We keep losing orders from small bakeries because we have nothing between a bench mixer and the big industrial machines. I want a floor-standing spiral dough mixer in the 80 quart trade size (76 litres to the brim), for batches of up to 45 kg of dough. It needs a slow speed for wetting the flour, with the hook at 120 to 150 rpm, and a fast one for developing the dough, at 180 to 220. The hook should pass within 10 mm of the bowl's wall and floor without touching, or dry flour stays behind. Bakers tip in 25 kg sacks and cut the dough out at the front, so keep the rim below 750 mm and let them bring the dough round to them.

It has to roll through a 700 mm doorway, take no more than 1.2 m of floor from front to back, and then stay put. Keep it under 300 kg for the tail lift. It plugs into a 400 V three-phase 16 A socket, lives in flour dust and gets wiped down in place every day. The bowl guard must lift with one hand, 50 N at most, and stay where it's let go. Lifting it has to cut the drive within the first 10 degrees, and shutting it must not start the machine again.

Plan on 500 a year at about 2,500 euros each to build. We're a fabrication and machining shop. There's no budget for moulding or pressing tools, and our biggest turning lathe takes nothing over 250 mm across.

# The design

**What the dough asks for**

I size for 53 kg of dough (520 N), which leaves a reserve over 45 kg. At an assumed 40 W a kg, that is 2.1 kW, or 100 N m at a hook turning at 200 rpm. I allow 15 N m more for turning the bowl. For strength I take 150 N m at the hook, 150 N m at the bowl, and a sideways push of 800 N on the hook, 120 mm above the bowl's underside. The push and the bowl's torque are estimates.

**Decisions**

1. **A bowl that fits the doorway.** The bowl is 556 mm inside and 323 mm high. A 640 mm bowl would need only about 240 mm of depth, but bead and guard add 21 mm a side. At 682 mm it would leave no room in a 700 mm doorway. The bowl is 2 mm stainless 304, with a 60 mm corner that a cloth can reach.

2. **One motor for hook and bowl.** A second motor under the bowl would save the upright shaft, but it adds a motor and its switchgear to every machine. The cost aim decides for one. It is a 3 kW two-speed motor, 950/1400 rpm, with a single pole-changing winding. Stood over the hook, its 330 mm body would raise the head and put 30 kg up high, so it hangs inside the column.

3. **Seven to one in a single belt step.** A 60 mm pulley drives a 420 mm one, which gives 136 and 200 rpm. Two belt steps would need another shaft with bearings. The large wheel won't go on our lathe, so its rim is plain and milled, and a banded four-rib belt grips it over 248 degrees of wrap. The motor gives 20.5 N m × 7 = 143 N m before losses, against 115 needed.

4. **The bowl follows at a tenth of the hook's speed.** Belts (80 to 200 mm) drive an upright shaft behind the bowl, and a chain (15 to 60 teeth) drives the bowl. That gives 13.6 and 20 rpm, in the hook's direction. A jockey tensions the belts, so the upright shaft stays plumb.

5. **Two equal spindles.** Hook and bowl share one spindle design with the same bearings. The hook's is the harder case: 800 N acts 320 mm below the lower bearing, so 256 N m bends a 40 mm journal by 41 MPa. That push alone loads the bearing with 800 × 392 / 72 = 4.4 kN. I use a double-row one, which also holds the spindle up and down.

6. **A hook close to the wall.** The hook is 30 mm stainless bar, a left-hand spiral. Turning clockwise from above, it presses the dough down. It is shrunk into its flange and welded only at the top, away from the bending. At the boss the stress is 800 × 225 / 2520 = 71 MPa. The drawn gaps are about 5 mm to the wall and 7 mm to the floor. A welded frame can't hold that, so the hook housing's bolt holes are drilled after welding, from a jig on the bowl housing's seat. The head's floor leaves 4 mm round the housing for this.

7. **Rollers behind the bowl.** Two soft-tyred rollers under the rim back the wall against the kneading push. Each is set to squeeze its tyre by 0.8 mm. A standing breaker bar, 20 × 80 mm, strips dough off the hook.

8. **A guard that holds itself up.** The guard is a stainless wire frame, so the baker can watch the dough. A gas strut would pull differently along the swing, so I use friction. Disc springs press each pivot with 1,200 N on two faces: 4 × 1,200 × 0.25 × 15 mm = 18 N m, against about 9 N m of guard weight. Lifting takes 27 N m / 0.66 m = 41 N.

9. **Stopping and inching.** A cam on one pivot forces a positive-opening switch. That drops a run relay, which only the start button pulls in again. The inch button feeds the drive past the relay and can't latch, so the dough can be brought round in short steps.

10. **Rolling, then standing.** Four swivel castors of 150 kg each are hidden in the base. Two front feet screw down to the floor.

**How it is made at 500 a year**

- Frame: laser-cut and folded 4 mm steel with 10 mm decks, welded and painted. Bends have an 8 mm inside radius, and holes keep clear of them.
- Laser-cut edges: deburred before paint or polish.
- Bowl: spun, its rim rolled shut and seal-welded. The foot is then welded on and its register milled true to the wall.
- Hook: bent hot on a form, so no bend is tighter than 45 mm.
- Guard: bent rod, cut bars and laser-cut arms, welded and polished.
- Housings and the two large pulleys: sand-cast, with draft and machining stock. The 204 mm rear pulley is turned.
- Shafts, small pulleys and pivots: turned from bar.
- Top cover: vacuum-formed ABS. The tool is simple, but it is a moulding tool, for which there's no budget: the buyer must agree to it, or the cover must be folded from sheet. Its sides have 4.5 degrees of draft.
- Bought: motor, bearings, seals, belts, chain, jockey pulley, switchgear, castors, feet and fasteners.

**Order of assembly**

1. Weld the frame, drill the hook housing's holes and paint. Fit castors, feet and loose rollers.
2. Build both spindles on the bench. Bolt in the bowl's, fit the bowl, then bolt in the hook's.
3. Fit the upright shaft, sprockets, idler and chain.
4. Hang the motor; fit pulleys, jockey and belts, and tension them.
5. Fit hook, breaker bar and side shields, and set the rollers.
6. Fit pivots, cams and guard. Set the brake nuts and the switch.
7. Wire and earth it, close the covers, and run it empty to check the direction.

**Check against the brief**

| Target | Verdict |
|---|---|
| 76 litres | Met: 76.7 to the top of the bead |
| 45 kg of dough | Met by calculation: floor about 8 MPa under 520 N, where 304 yields at about 210; 143 N m at the hook before losses, against 115; kneading to be tested |
| Hook speeds | Met: 136 and 200 rpm nominal |
| Gap within 10 mm, no contact | Met as drawn; to be tested under load, where I expect under 2 mm left at worst; the bending of hook and frame and the tolerances have yet to be added up to show it |
| Rim below 750 mm | Met: 656 |
| 700 mm doorway | Met: 598 over the guard |
| Stays put | To be tested: two feet hold the front, but the rear castors have no brakes, and must get them if it creeps |
| Dough brought round | Met: inch button, with the guard shut |
| Flour dust, daily wiping | Not met yet, and still to be tested: the bearings are sealed, but the rear cover's air slots let dust into the column and up to the open switchgear |
| 1.2 m of floor | Met: 972 with the guard shut, about 1,020 in mid-swing, without cable |
| Under 300 kg | About 250 kg estimated; to be weighed |
| 400 V, 16 A socket | Met: matching plug, 10 A breaker |
| Guard 50 N, stays put | 41 N by calculation for the guard as drawn; to be tested, as the friction is assumed |
| Cut-out within 10 degrees, no restart | Met: opens at about 1 degree, forced open by 4 |
| 2,500 euros | Not costed, which must be done before the design is frozen; one motor, a shared spindle design, the plain rim and the lack of dies serve it |
| No moulding or pressing tools | Open: the buyer must agree to the top cover's forming tool, or the cover be folded; the castings' patterns and the bowl's spinning form need the buyer's agreement too |
| 250 mm lathe | Met: the largest turned piece is 204 mm; the bowl's 340 mm plate and 310 mm sprocket are to be milled |

**Weak spots I accept or must settle**

- The guard's flanks and the half-round opening under its front arch have no bars, its lowest rail stands 25 to 56 mm above the bowl's rim, and the 27 mm gaps between its other bars are too wide so near the hook. A hand can get in there, so before release the whole guard must be closed to ISO 13857, down to the rim and within the 50 N limit.
- The switchgear sits on an open tray under the cover, so the plug must be pulled before the cover comes off. Before release it must move into a closed IP54 box against fingers and flour, whose room, heat and cost have to be worked out. The model still has this open tray and the guard with its gaps.
- The plain rim's slip under a stiff dough is untested. The belt tension it needs must first be worked out, and the bearings checked with it.
- A motor with two separate windings must never be fitted, because the three contactors suit only the single winding.
- The guard cams fit their hexagons with 0.02 mm of room, so some will need easing. For series work that room must grow, as far as the switch's setting allows.

design.py (build123d, millimetres) builds the pieces and their assembly, and ends with product, the parts list, where each made piece names the folder of its shop programs. Its other words: bodies: what moves as one, the first standing still; joins: how the copies of a body hold; joints: a tree, each at 0 in the pose drawn; holds_by: the pair that keeps a setting, or hand, or load; stops: copies that meet at the end of a range; couples: gears, screws, belts and cables; followers: pushed along until they touch; cables: drawn only; order: each copy with the way it comes from, and how far; show: about six seconds of the product at work; in_place: wound, tied or threaded where it sits; carries: the load of its use; yearly: how many are made in a year; spec: the ratings, loads, sizes and flows of such a product; turn: leaves its place by turning. Part 1 of 3:

FILE: design.py
"""Spiral dough mixer, 80 quart. One two-speed motor turns hook and bowl clockwise; the bowl's axis is z."""
from collections import namedtuple
from functools import cache
from itertools import accumulate
from math import acos, atan, atan2, copysign, cos, degrees, floor, pi, radians, sin, tan

from build123d import *


Ring = namedtuple("Ring", "bore outside width")
Key = namedtuple("Key", "width height length")
Wheel = namedtuple("Wheel", "rim_d rim_t rim_h top hub_d spoke_w turned")

# Welded frame
WALL, BEND_R, PLATE, TAB, SHEET = 4, 8, 10, 12, 1.5  # gauges
FACE_HALF, FACET_ANGLE = 124, 30
BACK_Y, RETURN = 640, 40  # depth, and the flanges that turn in at the back
BASE_HALF, BASE_FRONT, BASE_Z, DECK_Z = 240, -258, 12, 290
COLUMN_HALF, COLUMN_FRONT, COLUMN_BACK = 230, 330, BACK_Y - 10
HEAD_HALF, HEAD_FRONT, HEAD_Z, HEAD_TOP = 248, -34, 790, 965
FLOOR_Z = HEAD_Z + PLATE
TAB_Z, FRONT_FOOT, FOOT_HEIGHT, FOOT_LIFT, FOOT_PITCH = 40, (226, -232), 60, 20, 2  # screwed down, the two feet keep the mixer from rolling
FEET, FOOT_TURN = [(side * FRONT_FOOT[0], FRONT_FOOT[1]) for side in (1, -1)], 360 * FOOT_LIFT / FOOT_PITCH
CASTOR_WHEEL, CASTOR_H, CASTOR_TRAIL, CASTOR_STEM = Ring(8.2, 40, 30), 55, 15, 15
FRONT_CASTOR, REAR_CASTOR, CROSS_W, BOTTOM_SCREW_X = (175, -178), (195, 596), 40, 100  # under two bars inside the base
CASTORS = [(side * x, y) for x, y in (FRONT_CASTOR, REAR_CASTOR) for side in (1, -1)]
CASTOR_AXLE = Pos(0, CASTOR_TRAIL, CASTOR_WHEEL.outside / 2) * Rot(0, 90, 0)
BOTTOM_SCREWS = [(copysign(BOTTOM_SCREW_X, x), y) for x, y in CASTORS]
REAR_SCREWS = [(x, z) for x in (-204, 204) for z in (-215, 0, 215)]
REAR_COVER = Pos(0, COLUMN_BACK, (DECK_Z + HEAD_Z) / 2) * Rot(-90, 0, 0)
BRACKET_Z, BRACKET_X, GUSSET_Y, GUSSET_W, GUSSET_H = 595, 283, 355, 28, 56
GLAND_AT, EARTH_AT, CONDUIT_AT, CONDUIT = (188, 945), (140, 945), (206, 365, 775), Ring(22, 25, 160)
TIE_ROD_AT, TIE_ROD_D, TIE_Y = (214, 975), 8, (540, 420, 280)  # the cables in the head are tied to a rod

# Bowl
BOWL_R, BOWL_WALL, BOWL_CORNER, BOWL_Z = 278, 2, 60, 333
RIM_Z, RIM_R, RIM_CURL = 646, 10, 320  # the bead is rolled shut and seal-welded to the wall
FOOT_RING, FOOT_REGISTER, BOWL_PLATE_D, BOWL_PCD, BOWL_BOLTS = Ring(280, 370, TAB), 284, 340, 310, 6
ROLLER_D, ROLLER_H, ROLLER_ANGLE, AXLE_D, AXLE_HEAD, AXLE_FLATS, AXLE_TOP = 70, 25, 50, 20, 27, 22, 32
AXLE_WASHER, AXLE_STUD, NIP_GAP, NIP_H = Ring(13, 24, 2.5), 34, 4, 30
TYRE, TYRE_STRETCH = Ring(50, ROLLER_D, 20), 1  # soft tyres are stretched onto the rollers, between two lips
LIP_D, LIP_H = 57, (ROLLER_H - TYRE.width) / 2
AXLE_PLAY, ROLLER_PRELOAD = 0.08, 0.8  # each axle is set in its slot to squeeze the tyre by more than the bowl runs out
ROLLER_AT = Vector(BOWL_R + BOWL_WALL + ROLLER_D / 2 - ROLLER_PRELOAD, 0).rotate(Axis.Z, ROLLER_ANGLE)

# Hook and breaker bar
HOOK_Y, HOOK_D, HOOK_Z, HOOK_STUB, HOOK_SOCKET = 192, 30, 702, 25, 14
HOOK_TOE, HOOK_CHAMFER, HOOK_SHRINK = 50, 4, 0.06  # shrunk into the boss, and welded only at its top, clear of the bending load
HOOK_SHANK = 29.5  # ground after forming
# Left-hand spiral, as (turn of the bar, radius, angle) for each bend
HOOK_BENDS = [(186, 45, 68), (-137, 45, 111), (-58, 95, 40), *[(-26, 95, 40)] * 4, (-28, 48, 130)]
FLANGE_D, FLANGE_H, FLANGE_PCD, BOSS_D, BOSS_H = 94, 18, 72, 40, 24
REGISTER_D, REGISTER_H, REGISTER_PLAY = 44, 3, 0.06  # spigots centre hook and bowl
BREAKER_T, BREAKER_W, BREAKER_Y, BREAKER_Z = 20, 80, 55, 341
MOUNT_SIZE, MOUNT_PITCH = (120, 110), (84, 74)

# Spindle, the same for hook and bowl; heights run from the housing's sealed end
MAIN_BEARING, TAIL_BEARING, SEAL = Ring(40, 90, 36.5), Ring(35, 80, 21), Ring(50, 72, 8)  # 3308, 6307, DIN 3760
HOUSING_D, HOUSING_TAIL, HOUSING_H, HOUSING_FLANGE_D, HOUSING_FLANGE_H, HOUSING_PCD = 126, 108, 105, 190, 15, 160
RING_H, RING_PCD, RING_THREAD, SPACER_H, SHIM, RELIEF_D = 10, 109, 12, 43, 2.5, 38
FLANGE_Z, MAIN_Z, SPINDLE_END = -31, 4, 220
TAIL_Z = MAIN_Z + MAIN_BEARING.width + SPACER_H
HUB_Z, HUB_BORE, HUB_H, NUT_THREAD = TAIL_Z + TAIL_BEARING.width + SHIM, 32, 78, 24
SPINDLE_KEY, SMALL_KEY, KEY_PROUD = Key(10, 8, 63), Key(8, 7, 32), 3  # DIN 6885 A
TIGHT, SLIP, KEY_PLAY, KEYWAY_DEPTH = 0.01, 0.02, 0.06, 3.3  # inner rings are pressed on (k5); outer rings (H7), hubs and keyways slide
DECK_CORD, DECK_GAP = 6, 4.75  # an O-ring closes the deck round the bowl's spindle
FLOOR_GAP = 4  # round the hook's housing, whose bolt holes are set from the bowl's axis once the frame is welded
HOOK_SEAL_Z = HOOK_Z + FLANGE_H - FLANGE_Z
BOWL_SEAL_Z = DECK_Z - PLATE

# Drive: 950/1400 rpm at the motor gives 136/200 at the hook and 13.6/20 at the bowl
MOTOR_AT, MOTOR_SHAFT, MOTOR_SHAFT_H, MOTOR_PCD, MOTOR_SPIGOT = (112, 493), 28, 60, 130, 110  # IEC 112 B14
MOTOR_PLATE, MOTOR_CLAMPS = (220, 200), [(x, y) for x in (-90, 90) for y in (-64, 64)]
MOTOR_TRAVEL, MOTOR_SLACK = 40, 14  # so much of the travel lets the belt on; the rest takes it up
MOTOR_BED = Pos(MOTOR_AT) * Pos(0, MOTOR_TRAVEL / 2 - MOTOR_SLACK)
JACK_BAR, JACK_Y, END_CAP, WASHER = 20, 84, Ring(11, 38, 8), Ring(10.5, 20, 2)
DRAW_AT = MOTOR_AT[0], FLOOR_Z + PLATE + JACK_BAR / 2
MOTOR_PULLEY, HOOK_PULLEY, TAKEOFF_PULLEY, REAR_PULLEY = 60, 420, 80, 200  # datum diameters
GROOVE_W, GROOVE_PITCH, GROOVE_EDGE, GROOVE_OVER, GROOVE_UNDER, BELT_UNDER = 8.5, 12, 8, 2, 9, 6  # ISO 4183 SPZ
HOOK_BELTS, BOWL_BELTS, SPOKE_T, HOOK_SPOKES_Z, PULLER_PCD, CAST_DRAFT = 4, 2, 12, 19, 240, 2
TAKEOFF_H = 2 * GROOVE_EDGE + (BOWL_BELTS - 1) * GROOVE_PITCH
RIM_SPARE = 5  # on each side of the belt
HOOK_RIM_H = 2 * (GROOVE_EDGE + RIM_SPARE) + (HOOK_BELTS - 1) * GROOVE_PITCH
PULLEY_HUB_H = HUB_H - TAKEOFF_H
HOOK_WHEEL = Wheel(HOOK_PULLEY - 2 * BELT_UNDER, rim_t=10, rim_h=HOOK_RIM_H, top=HOOK_SPOKES_Z, hub_d=68, spoke_w=40, turned=False)
REAR_WHEEL = Wheel(REAR_PULLEY + 2 * GROOVE_OVER, rim_t=18, rim_h=TAKEOFF_H, top=TAKEOFF_H, hub_d=54, spoke_w=26, turned=True)
HOOK_BELT_TOP, TAKEOFF_TOP = HOOK_SEAL_Z + HUB_Z + HOOK_SPOKES_Z - RIM_SPARE, HOOK_SEAL_Z + HUB_Z + HUB_H
JOCKEY, JOCKEY_HUB = Ring(22.1, 80, 30), Ring(12.2, 22, 36)  # it runs on the back of the take-off belts' slack side
JOCKEY_PIVOT, JOCKEY_ANGLE, JOCKEY_REACH, JOCKEY_ARM_W = (-200, 420), -33.5, 130, 32
JOCKEY_POST_D, JOCKEY_POST_H, JOCKEY_THREAD, JACK_REACH, JACK_GAP = 30, 92, 25, 58, 16
JOCKEY_ARM = Pos(*JOCKEY_PIVOT, FLOOR_Z + JOCKEY_POST_H) * Rot(0, 0, JOCKEY_ANGLE)
JOCKEY_AXLE = JOCKEY_ARM * Pos(JOCKEY_REACH, 0, TAB)
JOCKEY_AT = JOCKEY_AXLE.position.X, JOCKEY_AXLE.position.Y
JACK_TIP = JOCKEY_ARM * Pos(JACK_REACH, -JOCKEY_ARM_W / 2, TAB / 2) * Rot(90, 0, 0)
UPRIGHT_AT, UPRIGHT_D, UPRIGHT_END, END_THREAD = (-125, 525), 30, 25, 19
UNIT_PITCH, UNIT_FLANGE = 83, 14  # UCF206 flange units
UNIT_BOLTS = [Pos(i * UNIT_PITCH / 2, j * UNIT_PITCH / 2) for i in (-1, 1) for j in (-1, 1)]
INSERT_SCREW = Pos(0, 0, 35) * Rot(-90, 0, 0)
CHAIN_PITCH, CHAIN_ROLLER, CHAIN_INSIDE, TOOTH_W, SMALL_TEETH, BOWL_TEETH = 15.875, 10.16, 9.65, 8, 15, 60  # ISO 606 10B-1
TOOTH_RELIEF, RELIEF_ANGLE = 1.5, 30  # both sides of each tip are bevelled, and lead the chain's plates on
WHEEL_BORE, WHEEL_PCD, WHEEL_FLANGE, PINION_H = 60, 86, 108, 40
CHAIN_Z = BOWL_SEAL_Z - HUB_Z - TAB - TOOTH_W
UPRIGHT_KEYS = (CHAIN_Z + PINION_H / 2, TAKEOFF_TOP - PULLEY_HUB_H / 2)
IDLER_AT, IDLER_TRAVEL, IDLER_SLACK, IDLER_W, POST_D, POST_BORE = (10, 385), 100, 20, 18.3, 33, 17
IDLER_Z = CHAIN_Z - (IDLER_W - TOOTH_W) / 2

# Guard
RAIL_D, RAIL_BEND, BAR_D, BAR_PITCH, BAR_KINDS = 8, 12, 6, 33, "ABCDEFGHI"
ARM_X, RAIL_CORNER, RAIL_KNEE, RAIL_RISE, RAIL_CROWN = 267.5, (17, 799), (-46, 805), 22, 560
ARM_ANGLE, ARM_RUN = 17, 220
ARM_T, ARM_H, ARM_PLAY, ARM_TAPER, STAY_Z, STAY_ANGLE = 6, 22, 0.4, (40, 140), 738, 35  # flat arms and stays stand edge-on to the front
HOOP_R, HOOP_CENTRE, HOOP_TILT, HOOP_PAST = 295, (0, -12, 708), 4.5, 21
ARCH_R, ARCH_CENTRE, ARCH_TILT, ARCH_SPAN = 86, (0, -310, 677), 30, 150
ARM = Pos(0, *RAIL_CORNER) * Rot(ARM_ANGLE, 0, 0)
PIN_D, REST_RUN, GUARD_SWING = 8, 115, 135
REST_AT = (ARM * Pos(0, REST_RUN, -(RAIL_D + PIN_D) / 2)).position
PIVOT, PIVOT_D, PIVOT_HEAD, PIVOT_THREAD, BUSH_D, BUSH_H = Vector(0, 300, 935), 20, 36, 12, 25, 10
PIVOT_PLAY, PIVOT_FLATS, PIVOT_STUD, PIVOT_STUD_L, WEAR = 0.2, 17, 16, 27, 2  # the cam slides on a hexagon
CAM_R, CAM_HUB, CAM_FLAT, CAM_SLOPE, CAM_T, STOP_D, STOP_REACH = 50, 20, 39, 30, 10, 12, 32
FRICTION_WASHER = Ring(PIVOT_D + 0.2, 2 * CAM_HUB, 6)
DISC_SPRING, DISC_FREE, DISC_FITTED = Ring(16.3, 31.5, 0.8), 1.85, 1.3  # a nut sets each nested pair to 1200 N: the guard stays put
CAM_X = HEAD_HALF - WALL - FRICTION_WASHER.width - CAM_T / 2
PIVOT_NUT_X, PIVOT_SEAT = CAM_X - CAM_T / 2 - DISC_FITTED - DISC_SPRING.width, CAM_X - CAM_T / 2 + WEAR - ARM_X
STOP_AT = PIVOT + Vector(0, STOP_REACH, -STOP_D / 2).rotate(Axis.X, -GUARD_SWING - CAM_SLOPE)
# Two nuts on its M12 neck set the limit switch to the shut cam. It breaks at 0.5 mm (1 degree) and is forced open by 2.2 (4 degrees)
PLUNGER_H, PLUNGER_R, PLUNGER_TRAVEL, PLUNGER_SET, SWITCH_H, SWITCH_NECK = 25, 5, 6, 0.1, 24, 13
SWITCH_AT = PIVOT + Vector(CAM_X, (CAM_FLAT + PLUNGER_R) / cos(radians(CAM_SLOPE)) + PLUNGER_H)
SHIELD_L, SHIELD_T, SHIELD_FLANGE, SHIELD_GAP = 200, 2, 40, 8  # fixed shields carry the guard on from its uprights to the column
SHIELD_AT, SHIELD_SPLAY, SHIELD_SCREWS = (247, 223), 6, [(-30, y) for y in (-80, 0, 80)]
SHIELDS = [Pos(side * SHIELD_AT[0], SHIELD_AT[1], HEAD_Z) * Rot(0, 0, 90 - side * (90 + SHIELD_SPLAY)) for side in (1, -1)]

# Top cover and controls
TRIM_H, TRIM_LIP, TRIM_SQUEEZE, COVER_WALL, COVER_DRAFT = 12, 1.5, 1, 3, 4.5
COVER_Z = HEAD_TOP + 2
LEDGE_Z, HOOD_Y, HOOD_LEAN, CROWN_Y, CROWN_Z, CROWN_ACROSS, CROWN_ALONG = 1010, 55, 15, 100, 1188, 1200, 3000
PANEL_UP, PANEL_WIDTHS, PANEL_EDGES, CONTROL_PITCH, CONTROL_D = 80, (304, 272), (-57, 69), 63, 22  # IEC 60947-5-1 holes
PANEL_SCREWS = [(side * x, y) for side in (-1, 1) for x, y in ((145, -51), (131, 63))]
PANEL_STUD, STUD_HOLE = (0, 45), 16  # earths the control plate
STEM_D, STEM_Z, STROKE = 10, -30, 3  # each head works its contact block through a stem
CONTROL_X = [(k - 1.5) * CONTROL_PITCH for k in range(4)]
PANEL = Pos(0, HOOD_Y, LEDGE_Z) * Rot(90 - HOOD_LEAN, 0, 0) * Pos(0, PANEL_UP)
LUG_X, LUG_Y, LUG_TOP, LUG_THREAD, TRAY_SCREW_X, RAIL_SCREW_X = 209, (200, 612), 1000, 12, 221, 185
TRAY_W, TRAY_AHEAD = 180, 45  # the tray reaches to the cover's front, and keeps the slack of its leads off the belts
COVER_SIDE = Pos(HEAD_HALF - TRIM_LIP, 0, COVER_Z) * Rot(0, 90 - COVER_DRAFT, 0)
COVER_SCREW = COVER_SIDE * Pos(-23, 0)  # two screws a side
SLEEVE_D, SLEEVE_FLANGE = 8, 0.8  # the screws clamp through sleeves, which spare the plastic
LUGS = [Pos(0, y) * Rot(0, 0, turn) for y in LUG_Y for turn in (0, 180)]
DIN_L, DIN_W, DIN_H, GEAR_HALF, TERMINAL_Z = 430, 35, 7.5, 38, 45  # EN 60715 rail and its switchgear
GEAR = {"star": (45, 86), "high": (45, 86), "low": (45, 86), "run": (16, 75), "high relay": (45, 80), "low relay": (45, 80),
        "transformer": (84, 90), "control": (36, 70), "mains": (54, 70), "earth": (10, 58)}  # widths and heights, from the left
GEAR_X = {name: end - (GEAR[name][0] + DIN_L) / 2 for name, end in zip(GEAR, accumulate(width + 0.5 for width, _ in GEAR.values()))}
RAIL_TOP = LUG_TOP + SHEET + DIN_H
CABLE_D, PLUG_AT, TERMINAL_BOX = 11, (270, 560, 28), (-130, 0, -110)

HEXAGONS = {5: (8, 3.5, 4.7), 6: (10, 4, 5.2), 8: (13, 5.3, 6.8), 10: (16, 6.4, 8.4), 12: (18, 7.5, 10.8),
            16: (24, 10, 14.8), 20: (26, 0, 6), 24: (36, 15, 21.5)}  # across flats, head, nut
LOCK_NUTS = {5: 6.2, 6: 7, 12: 14.4, 16: 19.6, 24: 28.7}  # heights
UP = (Align.CENTER, Align.CENTER, Align.MIN)
FLIP = Rot(180, 0, 0)
EARTHS = [Pos(EARTH_AT[0], BACK_Y - WALL, EARTH_AT[1]) * Rot(90, 0, 0), PANEL * Pos(PANEL_STUD) * FLIP]  # on bare metal


# Features that several pieces share

def boss(d, z0, z1, mode=Mode.ADD):
    with Locations((0, 0, z0)):
        Cylinder(d / 2, z1 - z0, align=UP, mode=mode)


def bore(d, z0, z1):
    boss(d, z0, z1, Mode.SUBTRACT)


def holes(d, places):
    with Locations(*places):
        Hole(d / 2)


def blind_thread(d, pitch, depth, mouth):
    """A tapped hole under the place mouth, drilled three pitches deeper."""
    with Locations(mouth):
        bore(d, -depth, 0)
        bore(d - pitch, -depth - 3 * pitch, 0)


def bolt_circle(pcd, count=4, start=45):
    return [Pos(Vector(pcd / 2, 0).rotate(Axis.Z, start + 360 * k / count)) for k in range(count)]


def bolt_square(x, y):
    return [Pos(i * x / 2, j * y / 2) for i in (-1, 1) for j in (-1, 1)]


def rims(part, *where):
    """The circular edges round the z axis at these (diameter, height) pairs."""
    circles = part.edges().filter_by(GeomType.CIRCLE)
    return [e for e in circles for d, z in where if abs(2 * e.radius - d) < 0.1 and (e.arc_center - Vector(0, 0, z)).length < 0.01]


def keyed_bore(d, key):
    Hole(d / 2)
    Box(d / 2 + KEYWAY_DEPTH, key.width + KEY_PLAY, 400, align=(Align.MIN, Align.CENTER, Align.CENTER), mode=Mode.SUBTRACT)


def key_place(d, key, z):
    return Pos(d / 2 + KEY_PROUD - key.height, 0, z) * Rot(0, 90, 0)


def key_seat(d, key, z):
    add(key_place(d, key, z) * make_key(key), mode=Mode.SUBTRACT)


def groove_levels(top, count):
    return [top - GROOVE_EDGE - k * GROOVE_PITCH for k in range(count)]


def vee(datum, z, under, angle):
    """Corners of an SPZ section on this datum diameter."""
    flank = [(datum / 2 + r, GROOVE_W / 2 + r * tan(radians(angle / 2))) for r in (-under, GROOVE_OVER)]
    return [(r, z - half) for r, half in flank] + [(r, z + half) for r, half in flank[::-1]]


def groove_angle(datum):
    return 34 if datum <= 80 else 38


def grooves(datum, top, count):
    with BuildPart() as cut:
        with BuildSketch(Plane.XZ):
            for z in groove_levels(top, count):
                Polygon(*vee(datum, z, GROOVE_UNDER, groove_angle(datum)))
        revolve(axis=Axis.Z)
    add(cut.part, mode=Mode.SUBTRACT)


def pitch_radius(teeth):
    return CHAIN_PITCH / 2 / sin(pi / teeth)


def tip_radius(teeth):
    return round(pitch_radius(teeth) + 3.3)


@cache
def tooth_gap(teeth):
    """The roller seat on +x, with its two flanks."""
    seat, flare = CHAIN_ROLLER / 2 + 0.1, 20 + 90 / teeth
    with BuildSketch() as gap:
        with BuildLine():
            arc = CenterArc((pitch_radius(teeth), 0), seat, 90 + flare, 180 - 2 * flare)
            Polyline(arc @ 0, arc @ 0 - (arc % 0) * 15, arc @ 1 + (arc % 1) * 15, arc @ 1)
        make_face()
    return gap.sketch


def sprocket_blank(teeth):
    tip = tip_radius(teeth)
    side = tip - TOOTH_RELIEF / tan(radians(RELIEF_ANGLE))
    with BuildPart() as part:
        with BuildSketch(Plane.XZ):
            Polygon((0, 0), (side, 0), (tip, TOOTH_RELIEF), (tip, TOOTH_W - TOOTH_RELIEF), (side, TOOTH_W), (0, TOOTH_W))
        revolve(axis=Axis.Z)
    return part.part


def toothed_disc(teeth):
    gap = tooth_gap(teeth)
    with BuildPart() as part:
        add(sprocket_blank(teeth))
        with BuildSketch(), PolarLocations(0, teeth):
            add(gap)
        extrude(amount=TOOTH_W, mode=Mode.SUBTRACT)
    return part.part


def facet_y(half, front):
    return front + (half - FACE_HALF) * tan(radians(FACET_ANGLE))


def plan(half, front, back=BACK_Y, faceted=True, inset=0):
    """Outline of base, column or head."""
    side = [(FACE_HALF, front), (half, facet_y(half, front))] if faceted else [(half, front)]
    side.append((half, back))
    with BuildSketch() as outline:
        Polygon(*side, *[(-x, y) for x, y in side[::-1]])
        fillet(outline.vertices(), BEND_R + WALL)
        if inset:
            offset(amount=-inset)
    return outline.sketch


def rod(path, d):
    with BuildPart() as part:
        with BuildSketch(Plane(path @ 0, z_dir=path % 0)):
            Circle(d / 2)
        sweep(path=path)
    return part.part


def on_side(point, x):
    """A place on the head's side, its z pointing outward."""
    return Pos(x, point.Y, point.Z) * Rot(0, 90 if x > 0 else -90, 0)


def on_back(x, z, y=BACK_Y):
    return Pos(x, y, z) * Rot(-90, 0, 0)


# Frame

def bent_wall(z0, z1, half, front, back=BACK_Y, faceted=True):
    with BuildPart() as part:
        with BuildSketch(Plane.XY.offset(z0)):
            add(plan(half, front, back, faceted))
            add(plan(half, front, back, faceted, WALL), mode=Mode.SUBTRACT)
            with Locations((0, back)):
                Rectangle(2 * (half - RETURN), 4 * WALL, mode=Mode.SUBTRACT)
        extrude(amount=z1 - z0)
    return part.part


def make_base_wall():
    return bent_wall(BASE_Z, DECK_Z, BASE_HALF, BASE_FRONT)


def make_column():
    with BuildPart() as part:
        add(bent_wall(DECK_Z, HEAD_Z, COLUMN_HALF, COLUMN_FRONT, COLUMN_BACK, faceted=False))
        with Locations(REAR_COVER), Locations(*REAR_SCREWS):
            bore(4, -WALL, 0)
    return part.part


def make_head_wall():
    with BuildPart() as part:
        add(bent_wall(HEAD_Z, HEAD_TOP, HEAD_HALF, HEAD_FRONT))
        for d, point in ((BUSH_D, PIVOT), (PIN_D + 0.2, REST_AT)):
            holes(d, [on_side(point, HEAD_HALF)])
    return part.part


def make_base_back():
    with BuildPart() as part:
        with Locations((0, BACK_Y - WALL / 2, BASE_Z)):
            Box(2 * (BASE_HALF - RETURN), WALL, DECK_Z - BASE_Z, align=UP)
    return part.part


def make_head_back():
    with BuildPart() as part:
        with Locations((0, BACK_Y - WALL / 2, HEAD_Z)):
            Box(2 * (HEAD_HALF - RETURN), WALL, HEAD_TOP - HEAD_Z, align=UP)
        holes(20.5, [on_back(*GLAND_AT)])
        holes(6.6, [on_back(*EARTH_AT)])
        holes(11, [on_back(*DRAW_AT)])
    return part.part

def make_deck():
    with BuildPart() as part:
        with BuildSketch():
            add(plan(BASE_HALF, BASE_FRONT, inset=WALL))
            with Locations(IDLER_AT), Locations((IDLER_TRAVEL / 2 - IDLER_SLACK, 0)):
                SlotCenterToCenter(IDLER_TRAVEL, POST_BORE, mode=Mode.SUBTRACT)  # takes up the chain's slack
            with Locations((80, 515)):
                RectangleRounded(260, 190, 20, mode=Mode.SUBTRACT)  # for oiling the chain
        extrude(amount=PLATE)
        Hole(HOUSING_D / 2 + DECK_GAP)
        holes(10, bolt_circle(HOUSING_PCD))
        holes(10, [Pos(UPRIGHT_AT) * p for p in UNIT_BOLTS])
        holes(UPRIGHT_D + 26, [UPRIGHT_AT])
    return part.part


def make_head_floor():
    with BuildPart() as part:
        with BuildSketch():
            add(plan(HEAD_HALF, HEAD_FRONT, inset=WALL))
            with Locations(MOTOR_BED):
                SlotCenterToCenter(MOTOR_TRAVEL, 170, rotation=90, mode=Mode.SUBTRACT)
        extrude(amount=PLATE)
        holes(HOUSING_D + 2 * FLOOR_GAP, [(0, HOOK_Y)])
        holes(10, [Pos(0, HOOK_Y) * p for p in bolt_circle(HOUSING_PCD)])
        holes(10, [Pos(0, BREAKER_Y) * p for p in bolt_square(*MOUNT_PITCH)])
        holes(10, [MOTOR_BED * Pos(p) for p in MOTOR_CLAMPS])
        holes(10, [Pos(UPRIGHT_AT) * p for p in UNIT_BOLTS])
        holes(UPRIGHT_D + 26, [UPRIGHT_AT])
        holes(6, [shield * Pos(*p, -HEAD_Z) for shield in SHIELDS for p in SHIELD_SCREWS])
        holes(CONDUIT.outside + 0.2, [CONDUIT_AT[:2]])
    return part.part


def make_foot_tab():
    corner, start = facet_y(BASE_HALF - 6, BASE_FRONT), FACE_HALF + 8
    with BuildPart() as part:
        with BuildSketch():
            Polygon((start, BASE_FRONT), (BASE_HALF - 10, BASE_FRONT), (BASE_HALF + 4, BASE_FRONT + 12), (BASE_HALF, corner - 6),
                    (BASE_HALF - 6, corner), (start, facet_y(start, BASE_FRONT)))
        extrude(amount=TAB / 2, both=True)
        holes(16, [FRONT_FOOT])
    return part.part


def cross_bar(x, y):
    with BuildPart() as part:  # carries two castors and the bottom plate
        with BuildSketch():
            add(Pos(0, -y) * plan(BASE_HALF, BASE_FRONT, inset=WALL))
            Rectangle(2 * BASE_HALF, CROSS_W, mode=Mode.INTERSECT)
        extrude(amount=TAB / 2, both=True)
        holes(6, [(-BOTTOM_SCREW_X, 0), (BOTTOM_SCREW_X, 0)])
        holes(12, [(-x, 0), (x, 0)])
    return part.part


def make_front_bar():
    return cross_bar(*FRONT_CASTOR)


def make_rear_bar():
    return cross_bar(*REAR_CASTOR)


def make_roller_bracket():
    x, y = round(ROLLER_AT.X), round(ROLLER_AT.Y)
    with BuildPart() as part:
        with BuildSketch() as outline:
            Polygon((x - 24, y - 10), (x + 6, y - 32), (BRACKET_X, y + 50), (BRACKET_X, GUSSET_Y - 20),
                    (COLUMN_HALF + GUSSET_W, GUSSET_Y + 5), (x - 24, GUSSET_Y + 5))
            fillet(outline.vertices(), 8)
            add(plan(COLUMN_HALF, COLUMN_FRONT, COLUMN_BACK, faceted=False), mode=Mode.SUBTRACT)
            with Locations(ROLLER_AT):
                SlotCenterToCenter(8, 13, rotation=ROLLER_ANGLE, mode=Mode.SUBTRACT)  # sets the roller to the bowl
        extrude(amount=TAB / 2, both=True)
    return part.part


def make_gusset():
    with BuildPart() as part:
        with BuildSketch():
            Polygon((0, 0), (GUSSET_W, 0), (GUSSET_W, 3), (2, GUSSET_H), (0, GUSSET_H))
        extrude(amount=PLATE / 2, both=True)
    return part.part


def make_cover_lug():
    inside = HEAD_HALF - WALL
    with BuildPart() as part:
        with BuildSketch(Plane.XZ):
            Polygon((LUG_X, LUG_TOP), (LUG_X, HEAD_TOP - 30), (inside, HEAD_TOP - 30), (inside, HEAD_TOP - 2),
                    (inside - 6, HEAD_TOP - 2), (inside - 6, HEAD_TOP + TRIM_H + 2), (inside, HEAD_TOP + TRIM_H + 2), (inside, LUG_TOP))
        extrude(amount=TAB / 2, both=True)
        with Locations(COVER_SCREW * Pos(0, 0, -COVER_WALL)):
            Box(40, 2 * TAB, 10, align=UP, mode=Mode.SUBTRACT)
        blind_thread(6, 1, LUG_THREAD, COVER_SCREW * Pos(0, 0, -COVER_WALL))
        blind_thread(6, 1, LUG_THREAD, (TRAY_SCREW_X, 0, LUG_TOP))
    return part.part


def make_nip_guard():
    """A fence round the roller, which keeps fingers from between it and the bowl."""
    half = ROLLER_D / 2 + NIP_GAP
    reach = round(ROLLER_AT.length - ((BOWL_R + BOWL_WALL + NIP_GAP) ** 2 - half ** 2) ** 0.5)
    with BuildPart() as part:
        with BuildSketch():
            with Locations((-half, 0)):
                RectangleRounded(4 * half + 2 * WALL, 2 * (half + WALL), BEND_R + WALL)
                RectangleRounded(4 * half, 2 * half, BEND_R, mode=Mode.SUBTRACT)
            split(bisect_by=Plane.YZ.offset(-reach))
        extrude(amount=NIP_H)
    return part.part


def make_switch_bracket():
    with BuildPart() as part:
        Box(2 * (HEAD_HALF - WALL - CAM_X), 40, WALL)
        Hole(6.25)
    return part.part


def make_conduit():
    with BuildPart() as part:  # takes the motor's leads past the belts
        boss(CONDUIT.outside, 0, CONDUIT.width)
        Hole(CONDUIT.bore / 2)
    return part.part


def make_tie_rod():
    with BuildPart() as part:
        boss(TIE_ROD_D, 0, LUG_Y[1] - LUG_Y[0] - TAB)
    return part.part


# Covers

def make_bottom_plate():
    with BuildPart() as part:
        with BuildSketch():
            add(plan(BASE_HALF, BASE_FRONT, inset=WALL + 2))
            with Locations(*CASTORS), Locations((0, CASTOR_TRAIL)):
                RectangleRounded(CASTOR_WHEEL.outside + 4, CASTOR_WHEEL.outside + 2 * CASTOR_TRAIL + 4, 6, mode=Mode.SUBTRACT)
        extrude(amount=SHEET)
        holes(6.6, BOTTOM_SCREWS)
    return part.part


def make_rear_cover():
    with BuildPart() as part:  # air comes in at the lower slots and leaves at the upper
        with BuildSketch():
            RectangleRounded(2 * (COLUMN_HALF - BEND_R - WALL), HEAD_Z - DECK_Z - 16, 6)
            with GridLocations(0, 280, 1, 2), GridLocations(92, 20, 4, 6):
                SlotOverall(80, 8, mode=Mode.SUBTRACT)
        extrude(amount=SHEET)
        holes(5, REAR_SCREWS)
    return part.part


@cache
def cover_form(inset=0, skirt=0):
    """The cover as a solid: drafted sides, ledge, leaning front and crowned top. The forming tool has a skirt under the trim line."""
    draft, lean = tan(radians(COVER_DRAFT)), radians(HOOD_LEAN)
    side = TRIM_LIP + inset / cos(radians(COVER_DRAFT)) - skirt * draft
    foot = Vector(HOOD_Y + inset * tan(pi / 4 - lean / 2), LEDGE_Z - inset)
    corners = [(FACE_HALF, HEAD_FRONT), (HEAD_HALF, facet_y(HEAD_HALF, HEAD_FRONT)), (HEAD_HALF, BACK_Y)]
    with BuildPart() as part:
        with BuildSketch(Plane.XY.offset(COVER_Z - skirt)):
            Polygon(*corners, *[(-x, y) for x, y in corners[::-1]])
            offset(amount=-side, kind=Kind.INTERSECTION)
        extrude(amount=250, taper=COVER_DRAFT)
        with BuildSketch(Plane(Pos(0, CROWN_Y, CROWN_Z - CROWN_ALONG) * Rot(75, 0, 0))):
            with Locations((0, CROWN_ALONG - CROWN_ACROSS)):
                Circle(CROWN_ACROSS - inset)
        revolve(axis=Axis((0, CROWN_Y, CROWN_Z - CROWN_ALONG), (1, 0, 0)), revolution_arc=20, mode=Mode.INTERSECT)
        shoulders = [e for e in part.edges() if e.length > 550 and e.center().Z > LEDGE_Z]
        fillet(shoulders, 26 - inset)
        back = [e for e in part.faces().sort_by(Axis.Y)[-1].edges() if e.center().Z > LEDGE_Z]
        creases = [e for e in part.edges().filter_by(GeomType.LINE) if e.center().Z > LEDGE_Z and e.center().Y < CROWN_Y]
        fillet(back + creases, BEND_R + WALL - TRIM_LIP - inset)
        with BuildSketch(Plane.YZ) as step:
            Polygon((HEAD_FRONT, foot.Y), foot, foot + Vector(sin(lean), cos(lean)) * 250, (HEAD_FRONT, CROWN_Z + 70))
            fillet(step.vertices().sort_by_distance(foot)[0], 8 + inset)
        extrude(amount=HEAD_HALF, both=True, mode=Mode.SUBTRACT)
        front = [f for f in part.faces() if f.center().Z > LEDGE_Z - 5 and f.center().Y < CROWN_Y and abs(f.center().X) < 1]
        fillet([e for f in front for e in f.edges() if sum(e in g.edges() for g in front) == 1], 9 - inset)
    return part.part


@cache
def make_top_cover():
    with BuildPart() as part:
        add(cover_form())
        add(cover_form(COVER_WALL), mode=Mode.SUBTRACT)
        with Locations(PANEL):
            with Locations(*[(x, 0) for x in CONTROL_X]):
                bore(CONTROL_D + 1, -5, 1)
            with Locations(*PANEL_SCREWS):
                bore(5.5, -5, 1)
            with Locations(PANEL_STUD):
                bore(STUD_HOLE, -5, 1)
        with Locations(*[lug * COVER_SCREW for lug in LUGS]):
            bore(SLEEVE_D + 1, -5, 1)
    return part.part


def make_control_plate():
    (low, high), (wide, narrow) = PANEL_EDGES, PANEL_WIDTHS
    with BuildPart() as part:
        with BuildSketch() as outline:
            Polygon((-wide / 2, low), (wide / 2, low), (narrow / 2, high), (-narrow / 2, high))
            fillet(outline.vertices(), 5)
        extrude(amount=SHEET)
        holes(CONTROL_D + 0.5, [(x, 0) for x in CONTROL_X])
        holes(5.5, PANEL_SCREWS)
    return part.part


def make_switchgear_tray():
    with BuildPart() as part:
        with BuildSketch(Plane.YZ.shift_origin((0, -TRAY_AHEAD))):
            with Locations((0, 15)):
                RectangleRounded(TRAY_W, 30, 2 * SHEET)
                RectangleRounded(TRAY_W - 2 * SHEET, 30 - 2 * SHEET, SHEET, mode=Mode.SUBTRACT)
            Rectangle(TRAY_W, 30, mode=Mode.INTERSECT)
        extrude(amount=TRAY_SCREW_X + 12, both=True)
        holes(6.6, [(-TRAY_SCREW_X, 0), (TRAY_SCREW_X, 0)])
        holes(5.5, [(-RAIL_SCREW_X, 0), (RAIL_SCREW_X, 0)])
    return part.part


# Bowl, hook and breaker bar

def make_bowl():
    rim = (BOWL_R + RIM_R, RIM_Z - BOWL_Z)
    with BuildPart() as part:
        with BuildSketch(Plane.XZ):
            with BuildLine():
                FilletPolyline((0, BOWL_WALL), (BOWL_R, BOWL_WALL), (BOWL_R, rim[1]), radius=BOWL_CORNER)
                FilletPolyline((0, 0), (BOWL_R + BOWL_WALL, 0), (BOWL_R + BOWL_WALL, rim[1]), radius=BOWL_CORNER + BOWL_WALL)
                curls = [CenterArc(rim, r, 180, -RIM_CURL) for r in (RIM_R, RIM_R - BOWL_WALL)]
                Line(curls[0] @ 1, curls[1] @ 1)
                Line((0, 0), (0, BOWL_WALL))
            make_face()
        revolve(axis=Axis.Z)
    return part.part


def make_bowl_foot():
    with BuildPart() as part:
        boss(FOOT_RING.outside, 0, FOOT_RING.width)
        Hole(FOOT_RING.bore / 2)
        bore(FOOT_REGISTER, 0, REGISTER_H)  # true to the bowl's wall, and well short of its floor
        holes(10, bolt_circle(BOWL_PCD, BOWL_BOLTS, 0))
    return part.part


def make_bowl_plate():
    """Its spigot centres the bowl. The bowl's bolts are turned from the side, and slide out of its slots."""
    with BuildPart() as part:
        with BuildSketch():
            Circle(BOWL_PLATE_D / 2)
            with PolarLocations(BOWL_PLATE_D / 2, BOWL_BOLTS):
                SlotCenterToCenter(BOWL_PLATE_D - BOWL_PCD, 10.5, mode=Mode.SUBTRACT)
        extrude(amount=PLATE)
        boss(FOOT_REGISTER - 2 * REGISTER_PLAY, 0, TAB)
        Hole(REGISTER_D / 2)
        holes(11, bolt_circle(FLANGE_PCD))
        holes(76, bolt_circle(196, BOWL_BOLTS, 30))
    return part.part


def make_roller():
    with BuildPart() as part:
        boss(TYRE.bore + TYRE_STRETCH, 0, ROLLER_H)
        boss(LIP_D, 0, LIP_H)
        boss(LIP_D, ROLLER_H - LIP_H, ROLLER_H)
        chamfer(rims(part, (LIP_D, ROLLER_H)), 1)
        Hole(AXLE_D / 2)
    return part.part


def make_roller_tyre():
    return make_ring(*TYRE)


def make_roller_axle():
    with BuildPart() as part:
        boss(AXLE_HEAD, ROLLER_H + 0.5, AXLE_TOP)
        boss(AXLE_D - AXLE_PLAY, 0, AXLE_TOP)
        boss(12, -AXLE_STUD, 0)
        chamfer(rims(part, (AXLE_HEAD, AXLE_TOP), (12, -AXLE_STUD)), 1.2)
        Box(2 * AXLE_HEAD, AXLE_FLATS, 3 * AXLE_TOP, mode=Mode.INTERSECT)
    return part.part


def hook_path():
    with BuildLine() as path:
        run, toward = Line((0, 0, HOOK_SOCKET), (0, 0, -HOOK_STUB)), Vector(1, 0, 0)
        for turn, radius, angle in HOOK_BENDS:
            toward = toward.rotate(Axis((0, 0, 0), run % 1), turn)
            centre, about = run @ 1 + toward * radius, Axis((0, 0, 0), (run % 1).cross(toward))
            run = ThreePointArc(*[centre - toward.rotate(about, a) * radius for a in (0, angle / 2, angle)])
            toward = toward.rotate(about, angle)
        Line(run @ 1, run @ 1 + (run % 1) * HOOK_TOE)
    return path.wire()


def make_hook():
    with BuildPart() as part:
        add(rod(hook_path(), HOOK_D))
        chamfer(part.faces().filter_by(GeomType.PLANE).edges(), HOOK_CHAMFER)
        add(Pos(0, 0, -BOSS_H) * make_ring(HOOK_SHANK, BOSS_D, BOSS_H + HOOK_SOCKET), mode=Mode.SUBTRACT)
    return part.part


def make_hook_flange():
    with BuildPart() as part:
        boss(FLANGE_D, 0, FLANGE_H)
        chamfer(part.edges().filter_by(GeomType.CIRCLE), 0.5)
        boss(BOSS_D, -BOSS_H, 0)
        fillet(rims(part, (BOSS_D, 0)), 5)
        fillet(rims(part, (BOSS_D, -BOSS_H)), 3)
        Hole((HOOK_SHANK - HOOK_SHRINK) / 2)
        bore(REGISTER_D, HOOK_SOCKET, FLANGE_H)
        holes(11, bolt_circle(FLANGE_PCD))
    return part.part


def make_breaker_bar():
    with BuildPart() as part:
        with BuildSketch():
            RectangleRounded(BREAKER_T, BREAKER_W, 2)
        extrude(amount=HEAD_Z - TAB - BREAKER_Z)
    return part.part


def make_breaker_mount():
    with BuildPart() as part:
        with BuildSketch():
            RectangleRounded(*MOUNT_SIZE, 12)
        extrude(amount=TAB)
        holes(11, bolt_square(*MOUNT_PITCH))
    return part.part


# Spindles

def housing(flange_from, stock=0):
    """The main bearing is held both ways, between a shoulder and the seal ring. Stock is left on the seats for grinding."""
    flange_to = flange_from + HOUSING_FLANGE_H
    main, tail = (bearing.outside + SLIP - 2 * stock for bearing in (MAIN_BEARING, TAIL_BEARING))
    with BuildPart() as part:
        boss(HOUSING_D, 0, flange_to)
        boss(HOUSING_FLANGE_D, flange_from, flange_to)
        boss(HOUSING_TAIL, 0, HOUSING_H)
        fillet(rims(part, (HOUSING_TAIL, flange_to)), 6)
        bore(main, 0, MAIN_Z + MAIN_BEARING.width)
        bore(tail, 0, HOUSING_H)
        chamfer(rims(part, (main, 0), (tail, HOUSING_H)), 1 + stock)
        chamfer(rims(part, (HOUSING_TAIL, HOUSING_H), (HOUSING_FLANGE_D, flange_from), (HOUSING_FLANGE_D, flange_to)), 1)
        holes(11, bolt_circle(HOUSING_PCD))
        for place in bolt_circle(RING_PCD):
            blind_thread(6, 1, RING_THREAD, place * FLIP)
    return part.part


def make_hook_housing():
    return housing(FLOOR_Z - HOOK_SEAL_Z)


def make_bowl_housing():
    return housing(0)


def make_seal_ring():
    with BuildPart() as part:
        boss(HOUSING_D, -RING_H, 0)
        boss(MAIN_BEARING.outside - 0.1, 0, MAIN_Z)
        Hole(SEAL.outside / 2)
        chamfer(rims(part, (HOUSING_D, -RING_H), (MAIN_BEARING.outside - 0.1, MAIN_Z), (SEAL.outside, MAIN_Z), (SEAL.outside, -RING_H)), 1)
        with Locations(Pos(0, 0, -RING_H) * FLIP), Locations(*bolt_circle(RING_PCD)):
            CounterSinkHole(3.3, 6.75, counter_sink_angle=90)
    return part.part


def make_spindle(stock=0):
    track, main, tail = (d + 2 * stock for d in (SEAL.bore, MAIN_BEARING.bore + TIGHT, TAIL_BEARING.bore + TIGHT))
    hub, spigot = HUB_BORE - SLIP, REGISTER_D - REGISTER_PLAY
    with BuildPart() as part:
        boss(spigot, FLANGE_Z - REGISTER_H, FLANGE_Z)
        boss(FLANGE_D, FLANGE_Z, FLANGE_Z + FLANGE_H)
        boss(track, FLANGE_Z, MAIN_Z)
        boss(main, 0, TAIL_Z - SPACER_H - 1)
        boss(RELIEF_D, 0, TAIL_Z - 1)
        boss(tail, 0, HUB_Z - SHIM - 1)
        boss(hub, 0, HUB_Z + HUB_H - 2)
        boss(NUT_THREAD, 0, SPINDLE_END)
        fillet(rims(part, (track, FLANGE_Z + FLANGE_H)), 2.5 - stock)
        chamfer(rims(part, (track, MAIN_Z), (tail, HUB_Z - SHIM - 1)), 1 + stock)
        chamfer(rims(part, (main, TAIL_Z - SPACER_H - 1)), 0.5 + stock)
        chamfer(rims(part, (hub, HUB_Z + HUB_H - 2), (NUT_THREAD, SPINDLE_END)), 1)
        chamfer(rims(part, (spigot, FLANGE_Z - REGISTER_H), (FLANGE_D, FLANGE_Z), (FLANGE_D, FLANGE_Z + FLANGE_H)), 0.5)
        holes(10, bolt_circle(FLANGE_PCD))
        key_seat(HUB_BORE, SPINDLE_KEY, HUB_Z + HUB_H / 2)
    return part.part


def make_bearing_spacer():
    with BuildPart() as part:
        boss(MAIN_BEARING.bore + 8, 0, SPACER_H)
        Hole(RELIEF_D / 2 + 0.1)
    return part.part


# Drive

def spoked_wheel(rim_d, rim_t, rim_h, top, hub_d, spoke_w, turned, stock=0):
    """A cast wheel whose rim hangs from four spokes; with stock it is the casting. A turned one is also cut on its faces and neck."""
    slope, inner, under, skin = tan(radians(CAST_DRAFT)), rim_d / 2 - rim_t, top - SPOKE_T, stock * turned
    edge, parting, rim, neck = top - rim_h - skin, top + skin, rim_d / 2 + stock, hub_d / 2 + skin
    rim_lean, neck_lean = slope * rim_h * bool(stock), slope * (PULLEY_HUB_H - top) * bool(stock or not turned)
    with BuildPart() as part:
        with BuildSketch(Plane.XZ) as section:
            Polygon((0, -stock), (hub_d / 2 - slope * (under + stock), -stock), (hub_d / 2, under), (inner, under),
                    (inner + slope * (under - edge), edge), (rim, edge), (rim + rim_lean, parting),
                    (neck, parting), (neck - neck_lean, PULLEY_HUB_H + stock), (0, PULLEY_HUB_H + stock))
            fillet([v for v in section.vertices() if round(v.Y) in (under, parting) and v.X < inner + 1], 4)
        revolve(axis=Axis.Z)
        with BuildSketch(Plane.XY.offset(under)) as windows:
            Circle(inner - 6)
            Circle(hub_d / 2 + 12, mode=Mode.SUBTRACT)
            for angle in (45, 135):
                Rectangle(rim_d, spoke_w, rotation=angle, mode=Mode.SUBTRACT)
            fillet(windows.vertices(), 10)
        extrude(amount=SPOKE_T + 5, taper=CAST_DRAFT, mode=Mode.SUBTRACT)
    return part.part

def make_hook_pulley():
    with BuildPart() as part:  # V-flat drive: the banded belt's ribs ride on its plain rim
        add(spoked_wheel(*HOOK_WHEEL))
        holes(6.6, bolt_circle(PULLER_PCD))  # for the mill's clamps and for a puller
        keyed_bore(HUB_BORE, SPINDLE_KEY)
    return part.part


def make_rear_pulley():
    with BuildPart() as part:
        add(spoked_wheel(*REAR_WHEEL))
        grooves(REAR_PULLEY, TAKEOFF_H, BOWL_BELTS)
        keyed_bore(UPRIGHT_END, SMALL_KEY)
    return part.part


def make_motor_pulley():
    with BuildPart() as part:
        boss(MOTOR_PULLEY + 2 * GROOVE_OVER, 0, HOOK_BELT_TOP - FLOOR_Z)
        chamfer(part.edges().filter_by(GeomType.CIRCLE), 0.5)
        grooves(MOTOR_PULLEY, HOOK_BELT_TOP - FLOOR_Z, HOOK_BELTS)
        keyed_bore(MOTOR_SHAFT, SMALL_KEY)
    return part.part


def make_takeoff_pulley():
    with BuildPart() as part:
        boss(TAKEOFF_PULLEY + 2 * GROOVE_OVER, 0, TAKEOFF_H)
        chamfer(part.edges().filter_by(GeomType.CIRCLE), 0.5)
        grooves(TAKEOFF_PULLEY, TAKEOFF_H, BOWL_BELTS)
        keyed_bore(HUB_BORE, SPINDLE_KEY)
    return part.part


def make_upright_shaft():
    low, high, seat = CHAIN_Z + 1, TAKEOFF_TOP - 1, UPRIGHT_END - SLIP
    with BuildPart() as part:
        boss(seat, low, high)
        boss(UPRIGHT_D, CHAIN_Z + PINION_H, TAKEOFF_TOP - PULLEY_HUB_H)
        chamfer(rims(part, (seat, low), (seat, high)), 1)
        for z in UPRIGHT_KEYS:
            key_seat(UPRIGHT_END, SMALL_KEY, z)
        for mouth in (Pos(0, 0, high), Pos(0, 0, low) * FLIP):
            blind_thread(10, 1.5, END_THREAD, mouth)
    return part.part


def make_end_cap():
    with BuildPart() as part:
        boss(END_CAP.outside, 0, END_CAP.width)
        chamfer(rims(part, (END_CAP.outside, END_CAP.width)), 1)
        Hole(END_CAP.bore / 2)
    return part.part


def make_small_sprocket():
    with BuildPart() as part:
        add(toothed_disc(SMALL_TEETH))
        boss(55, 0, PINION_H)
        chamfer(rims(part, (55, PINION_H)), 1)
        keyed_bore(UPRIGHT_END, SMALL_KEY)
    return part.part


def make_bowl_sprocket():
    with BuildPart() as part:
        add(toothed_disc(BOWL_TEETH))
        Hole(WHEEL_BORE / 2)
        holes(11, bolt_circle(WHEEL_PCD))
        holes(70, bolt_circle(190, 6, 0))
    return part.part


def make_sprocket_hub():
    with BuildPart() as part:
        boss(WHEEL_FLANGE, 0, TAB)
        boss(WHEEL_BORE - 0.1, 0, TAB + TOOTH_W)
        boss(54, 0, HUB_H)
        chamfer(rims(part, (WHEEL_FLANGE, 0), (WHEEL_FLANGE, TAB), (WHEEL_BORE - 0.1, TAB + TOOTH_W), (54, HUB_H)), 1)
        keyed_bore(HUB_BORE, SPINDLE_KEY)
        holes(10, bolt_circle(WHEEL_PCD))
    return part.part


def make_idler_post():
    with BuildPart() as part:
        boss(POST_D, 4, DECK_Z - PLATE - IDLER_Z - IDLER_W)
        boss(23, 0, 4)
        Hole(POST_BORE / 2)
    return part.part


def make_motor_plate():
    with BuildPart() as part:
        with BuildSketch():
            RectangleRounded(*MOTOR_PLATE, 10)
            with Locations(*MOTOR_CLAMPS):
                SlotCenterToCenter(MOTOR_TRAVEL, 11, rotation=90, mode=Mode.SUBTRACT)
        extrude(amount=PLATE)
        Hole(MOTOR_SPIGOT / 2 + 0.25)
        holes(9, bolt_circle(MOTOR_PCD))
    return part.part


def make_jack_block():
    """A bolt through the head's back draws it, and the motor plate with it, to tension the belt."""
    with BuildPart() as part:
        Box(2 * JACK_BAR, JACK_BAR, JACK_BAR)
        Hole(5)
    return part.part


def make_draw_lug():
    """It stiffens the head's back under the bolt that draws the motor."""
    with BuildPart() as part:
        Box(2 * JACK_BAR, 2 * (DRAW_AT[1] - FLOOR_Z), TAB)
        Hole(5.5)
    return part.part


def make_jockey_post():
    with BuildPart() as part:
        boss(JOCKEY_POST_D, -JOCKEY_POST_H, 0)
        blind_thread(12, 1.75, JOCKEY_THREAD, Pos())
    return part.part


def make_jockey_arm():
    with BuildPart() as part:
        with BuildSketch():
            SlotCenterPoint((JOCKEY_REACH / 2, 0), (JOCKEY_REACH, 0), JOCKEY_ARM_W)
        extrude(amount=TAB)
        Hole(6.25)
        holes(12, [(JOCKEY_REACH, 0)])
    return part.part


def make_jack_post():
    """Its screw swings the jockey's arm into the belts; the arm's own bolt then clamps it."""
    with BuildPart() as part:
        with BuildSketch(Plane.XZ.offset(-TAB)):
            Rectangle(JACK_BAR, JACK_BAR)
        extrude(amount=JOCKEY_POST_H + 1.5 * TAB)
        Hole(5)
    return part.part


# Guard

@cache
def top_rail_path():
    arm = [p + Vector(ARM_X, 0) for p in ((ARM * Pos(0, ARM_RUN)).position, ARM.position)]
    side = [*arm, Vector(FACE_HALF, *RAIL_KNEE)]
    crown = Vector(0, *RAIL_KNEE) + Vector(0, 0, RAIL_RISE)
    with BuildLine() as path:
        FilletPolyline(*side, crown, *[(-p.X, p.Y, p.Z) for p in side[::-1]], radius=[RAIL_BEND] * 2 + [RAIL_CROWN] + [RAIL_BEND] * 2)
    return path.wire()


@cache
def lower_rail_path():
    hoop = Plane(Pos(HOOP_CENTRE) * Rot(HOOP_TILT, 0, 0))
    with BuildLine() as path:
        arc = ThreePointArc(*[hoop.from_local_coords(Vector(HOOP_R, 0).rotate(Axis.Z, a)) for a in (HOOP_PAST, -90, 180 - HOOP_PAST)])
        for end, side in ((0, 1), (1, -1)):
            corner = arc @ end - (arc % end) * side * 22
            under_arm = RAIL_CORNER[1] + (corner.Y - RAIL_D / 2 - RAIL_CORNER[0]) * tan(radians(ARM_ANGLE)) - RAIL_D / 2 / cos(radians(ARM_ANGLE))
            FilletPolyline(arc @ end, corner, (corner.X, corner.Y, under_arm), radius=RAIL_BEND)
    return path.wire()


@cache
def arch_path():
    with BuildLine() as path:
        CenterArc((0, 0), ARCH_R, 90 - ARCH_SPAN / 2, ARCH_SPAN)
    return Pos(ARCH_CENTRE) * Rot(ARCH_TILT, 0, 0) * path.wire()


def make_top_rail():
    return rod(top_rail_path(), RAIL_D)


def make_lower_rail():
    return rod(lower_rail_path(), RAIL_D)


def make_guard_arch():
    return rod(arch_path(), RAIL_D)


@cache
def bar_span(k):
    """Place, length and the two mitres of the k-th bar from the middle, which butts against a rail at each end."""
    x = k * BAR_PITCH
    rails = (top_rail_path(), arch_path() if x < ARCH_R else lower_rail_path())
    top, low = (Vector(rail.intersect(Plane.YZ.offset(x)).vertices()[0]) for rail in rails)
    frame = Plane(top, x_dir=(1, 0, 0), z_dir=low - top)
    tangents = [rail.tangent_at(point) for rail, point in zip(rails, (top, low))]
    mitres = [max(-60, round(degrees(atan(t.dot(frame.z_dir) / t.X)))) for t in tangents]
    start, short = (RAIL_D / 2 / cos(radians(m)) for m in mitres)
    return frame.offset(start), floor(((low - top).length - start - short) * 10) / 10, mitres


def bar_places(k):
    place = bar_span(k)[0].location
    return [place, Pos(-2 * k * BAR_PITCH, 0) * place * Rot(0, 0, 180)] if k else [place]


def mitred_bar(length, mitres):
    with BuildPart() as part:
        boss(BAR_D, -10, length + 10)
        split(bisect_by=Plane(Rot(0, -mitres[0], 0)), keep=Keep.TOP)
        split(bisect_by=Plane(Pos(0, 0, length) * Rot(0, -mitres[1], 0)), keep=Keep.BOTTOM)
    return part.part


def make_guard_bar(k):
    return mitred_bar(*bar_span(k)[1:])


def stay_span():
    """Place, length and mitres of the stay from the foot of the lower rail's upright to the top rail."""
    place, square = Pos(0, (lower_rail_path() @ 0).Y - RAIL_D / 2, STAY_Z) * Rot(STAY_ANGLE, 0, 90), ARM_ANGLE - STAY_ANGLE
    drop = -Plane(ARM).to_local_coords(place.position).Z - RAIL_D / 2
    return place, floor(drop / cos(radians(square)) * 10) / 10, [90 - STAY_ANGLE, square]


def make_guard_stay():
    return mitred_bar(*stay_span()[1:])


def make_guard_arm():
    """It is welded along the top rail, and its level tail lies in the pivot's slot."""
    def over_rail(run, height):
        return tuple((ARM * Pos(0, run, RAIL_D / 2 + height)).position)[1:]

    tip, full = ARM_TAPER
    middle = FilletPolyline(over_rail(full, ARM_H / 2), over_rail(ARM_RUN, ARM_H / 2), (PIVOT.Y - 28, PIVOT.Z), (PIVOT.Y + 14, PIVOT.Z), radius=20)
    with BuildPart() as part:
        with BuildSketch(Plane.YZ):
            add(Face(middle.wire().offset_2d(ARM_H / 2)))
            Polygon(over_rail(tip, 0), over_rail(full, 0), over_rail(full, ARM_H), over_rail(tip, ARM_T))
        extrude(amount=ARM_T / 2, both=True)
        holes(9, [on_side(PIVOT, ARM_T)])
    return part.part


def make_guard_pivot():
    """Its origin lies in the middle of the arm."""
    end = PIVOT_SEAT - PIVOT_STUD_L
    with BuildPart() as part:
        boss(PIVOT_HEAD, HEAD_HALF + BUSH_H - ARM_X, ARM_T / 2)
        boss(PIVOT_D - PIVOT_PLAY, PIVOT_SEAT + CAM_T, 0)
        hexagon(PIVOT_FLATS - SLIP, PIVOT_SEAT, PIVOT_SEAT + CAM_T)
        boss(PIVOT_STUD, end, PIVOT_SEAT)
        chamfer(rims(part, (PIVOT_HEAD, ARM_T / 2), (PIVOT_STUD, end)), 1)
        Box(ARM_H + ARM_PLAY, PIVOT_HEAD, ARM_T, mode=Mode.SUBTRACT)
        blind_thread(8, 1.25, PIVOT_THREAD, (0, 0, -ARM_T / 2))
    return part.part


def make_pivot_bush():
    with BuildPart() as part:  # the press only locates it; the pivot's head keeps its flange against the wall
        boss(PIVOT_HEAD, 0, BUSH_H)
        boss(BUSH_D + 0.09, 0.3 - WALL, 0)
        chamfer(rims(part, (PIVOT_HEAD, BUSH_H), (BUSH_D + 0.09, 0.3 - WALL)), 0.5)
        Hole(PIVOT_D / 2)
    return part.part


def make_friction_washer():
    return make_ring(*FRICTION_WASHER)


def make_guard_cam():
    """As the guard lifts, its flat forces the limit switch open and its rim keeps it so; at the top, its straight edge lies on the stop."""
    with BuildPart() as part:
        with BuildSketch() as outline:
            Circle(CAM_R)
            with Locations((CAM_FLAT, 0)):
                Rectangle(2 * CAM_R, 2 * CAM_R, align=(Align.MAX, Align.MIN), mode=Mode.INTERSECT)
            fillet(outline.vertices(), 3)
            Circle(CAM_HUB)
            fillet(outline.vertices().sort_by_distance((0, 0))[:2], 8)
        extrude(amount=CAM_T / 2, both=True)
        hexagon(PIVOT_FLATS, -CAM_T, CAM_T, Mode.SUBTRACT)
    return part.part


def make_cam_stop():
    with BuildPart() as part:
        boss(STOP_D, 0, FRICTION_WASHER.width + CAM_T + 2)
    return part.part


def make_rest_pin():
    with BuildPart() as part:
        boss(PIN_D, -WALL, ARM_X - HEAD_HALF + RAIL_D / 2)
    return part.part
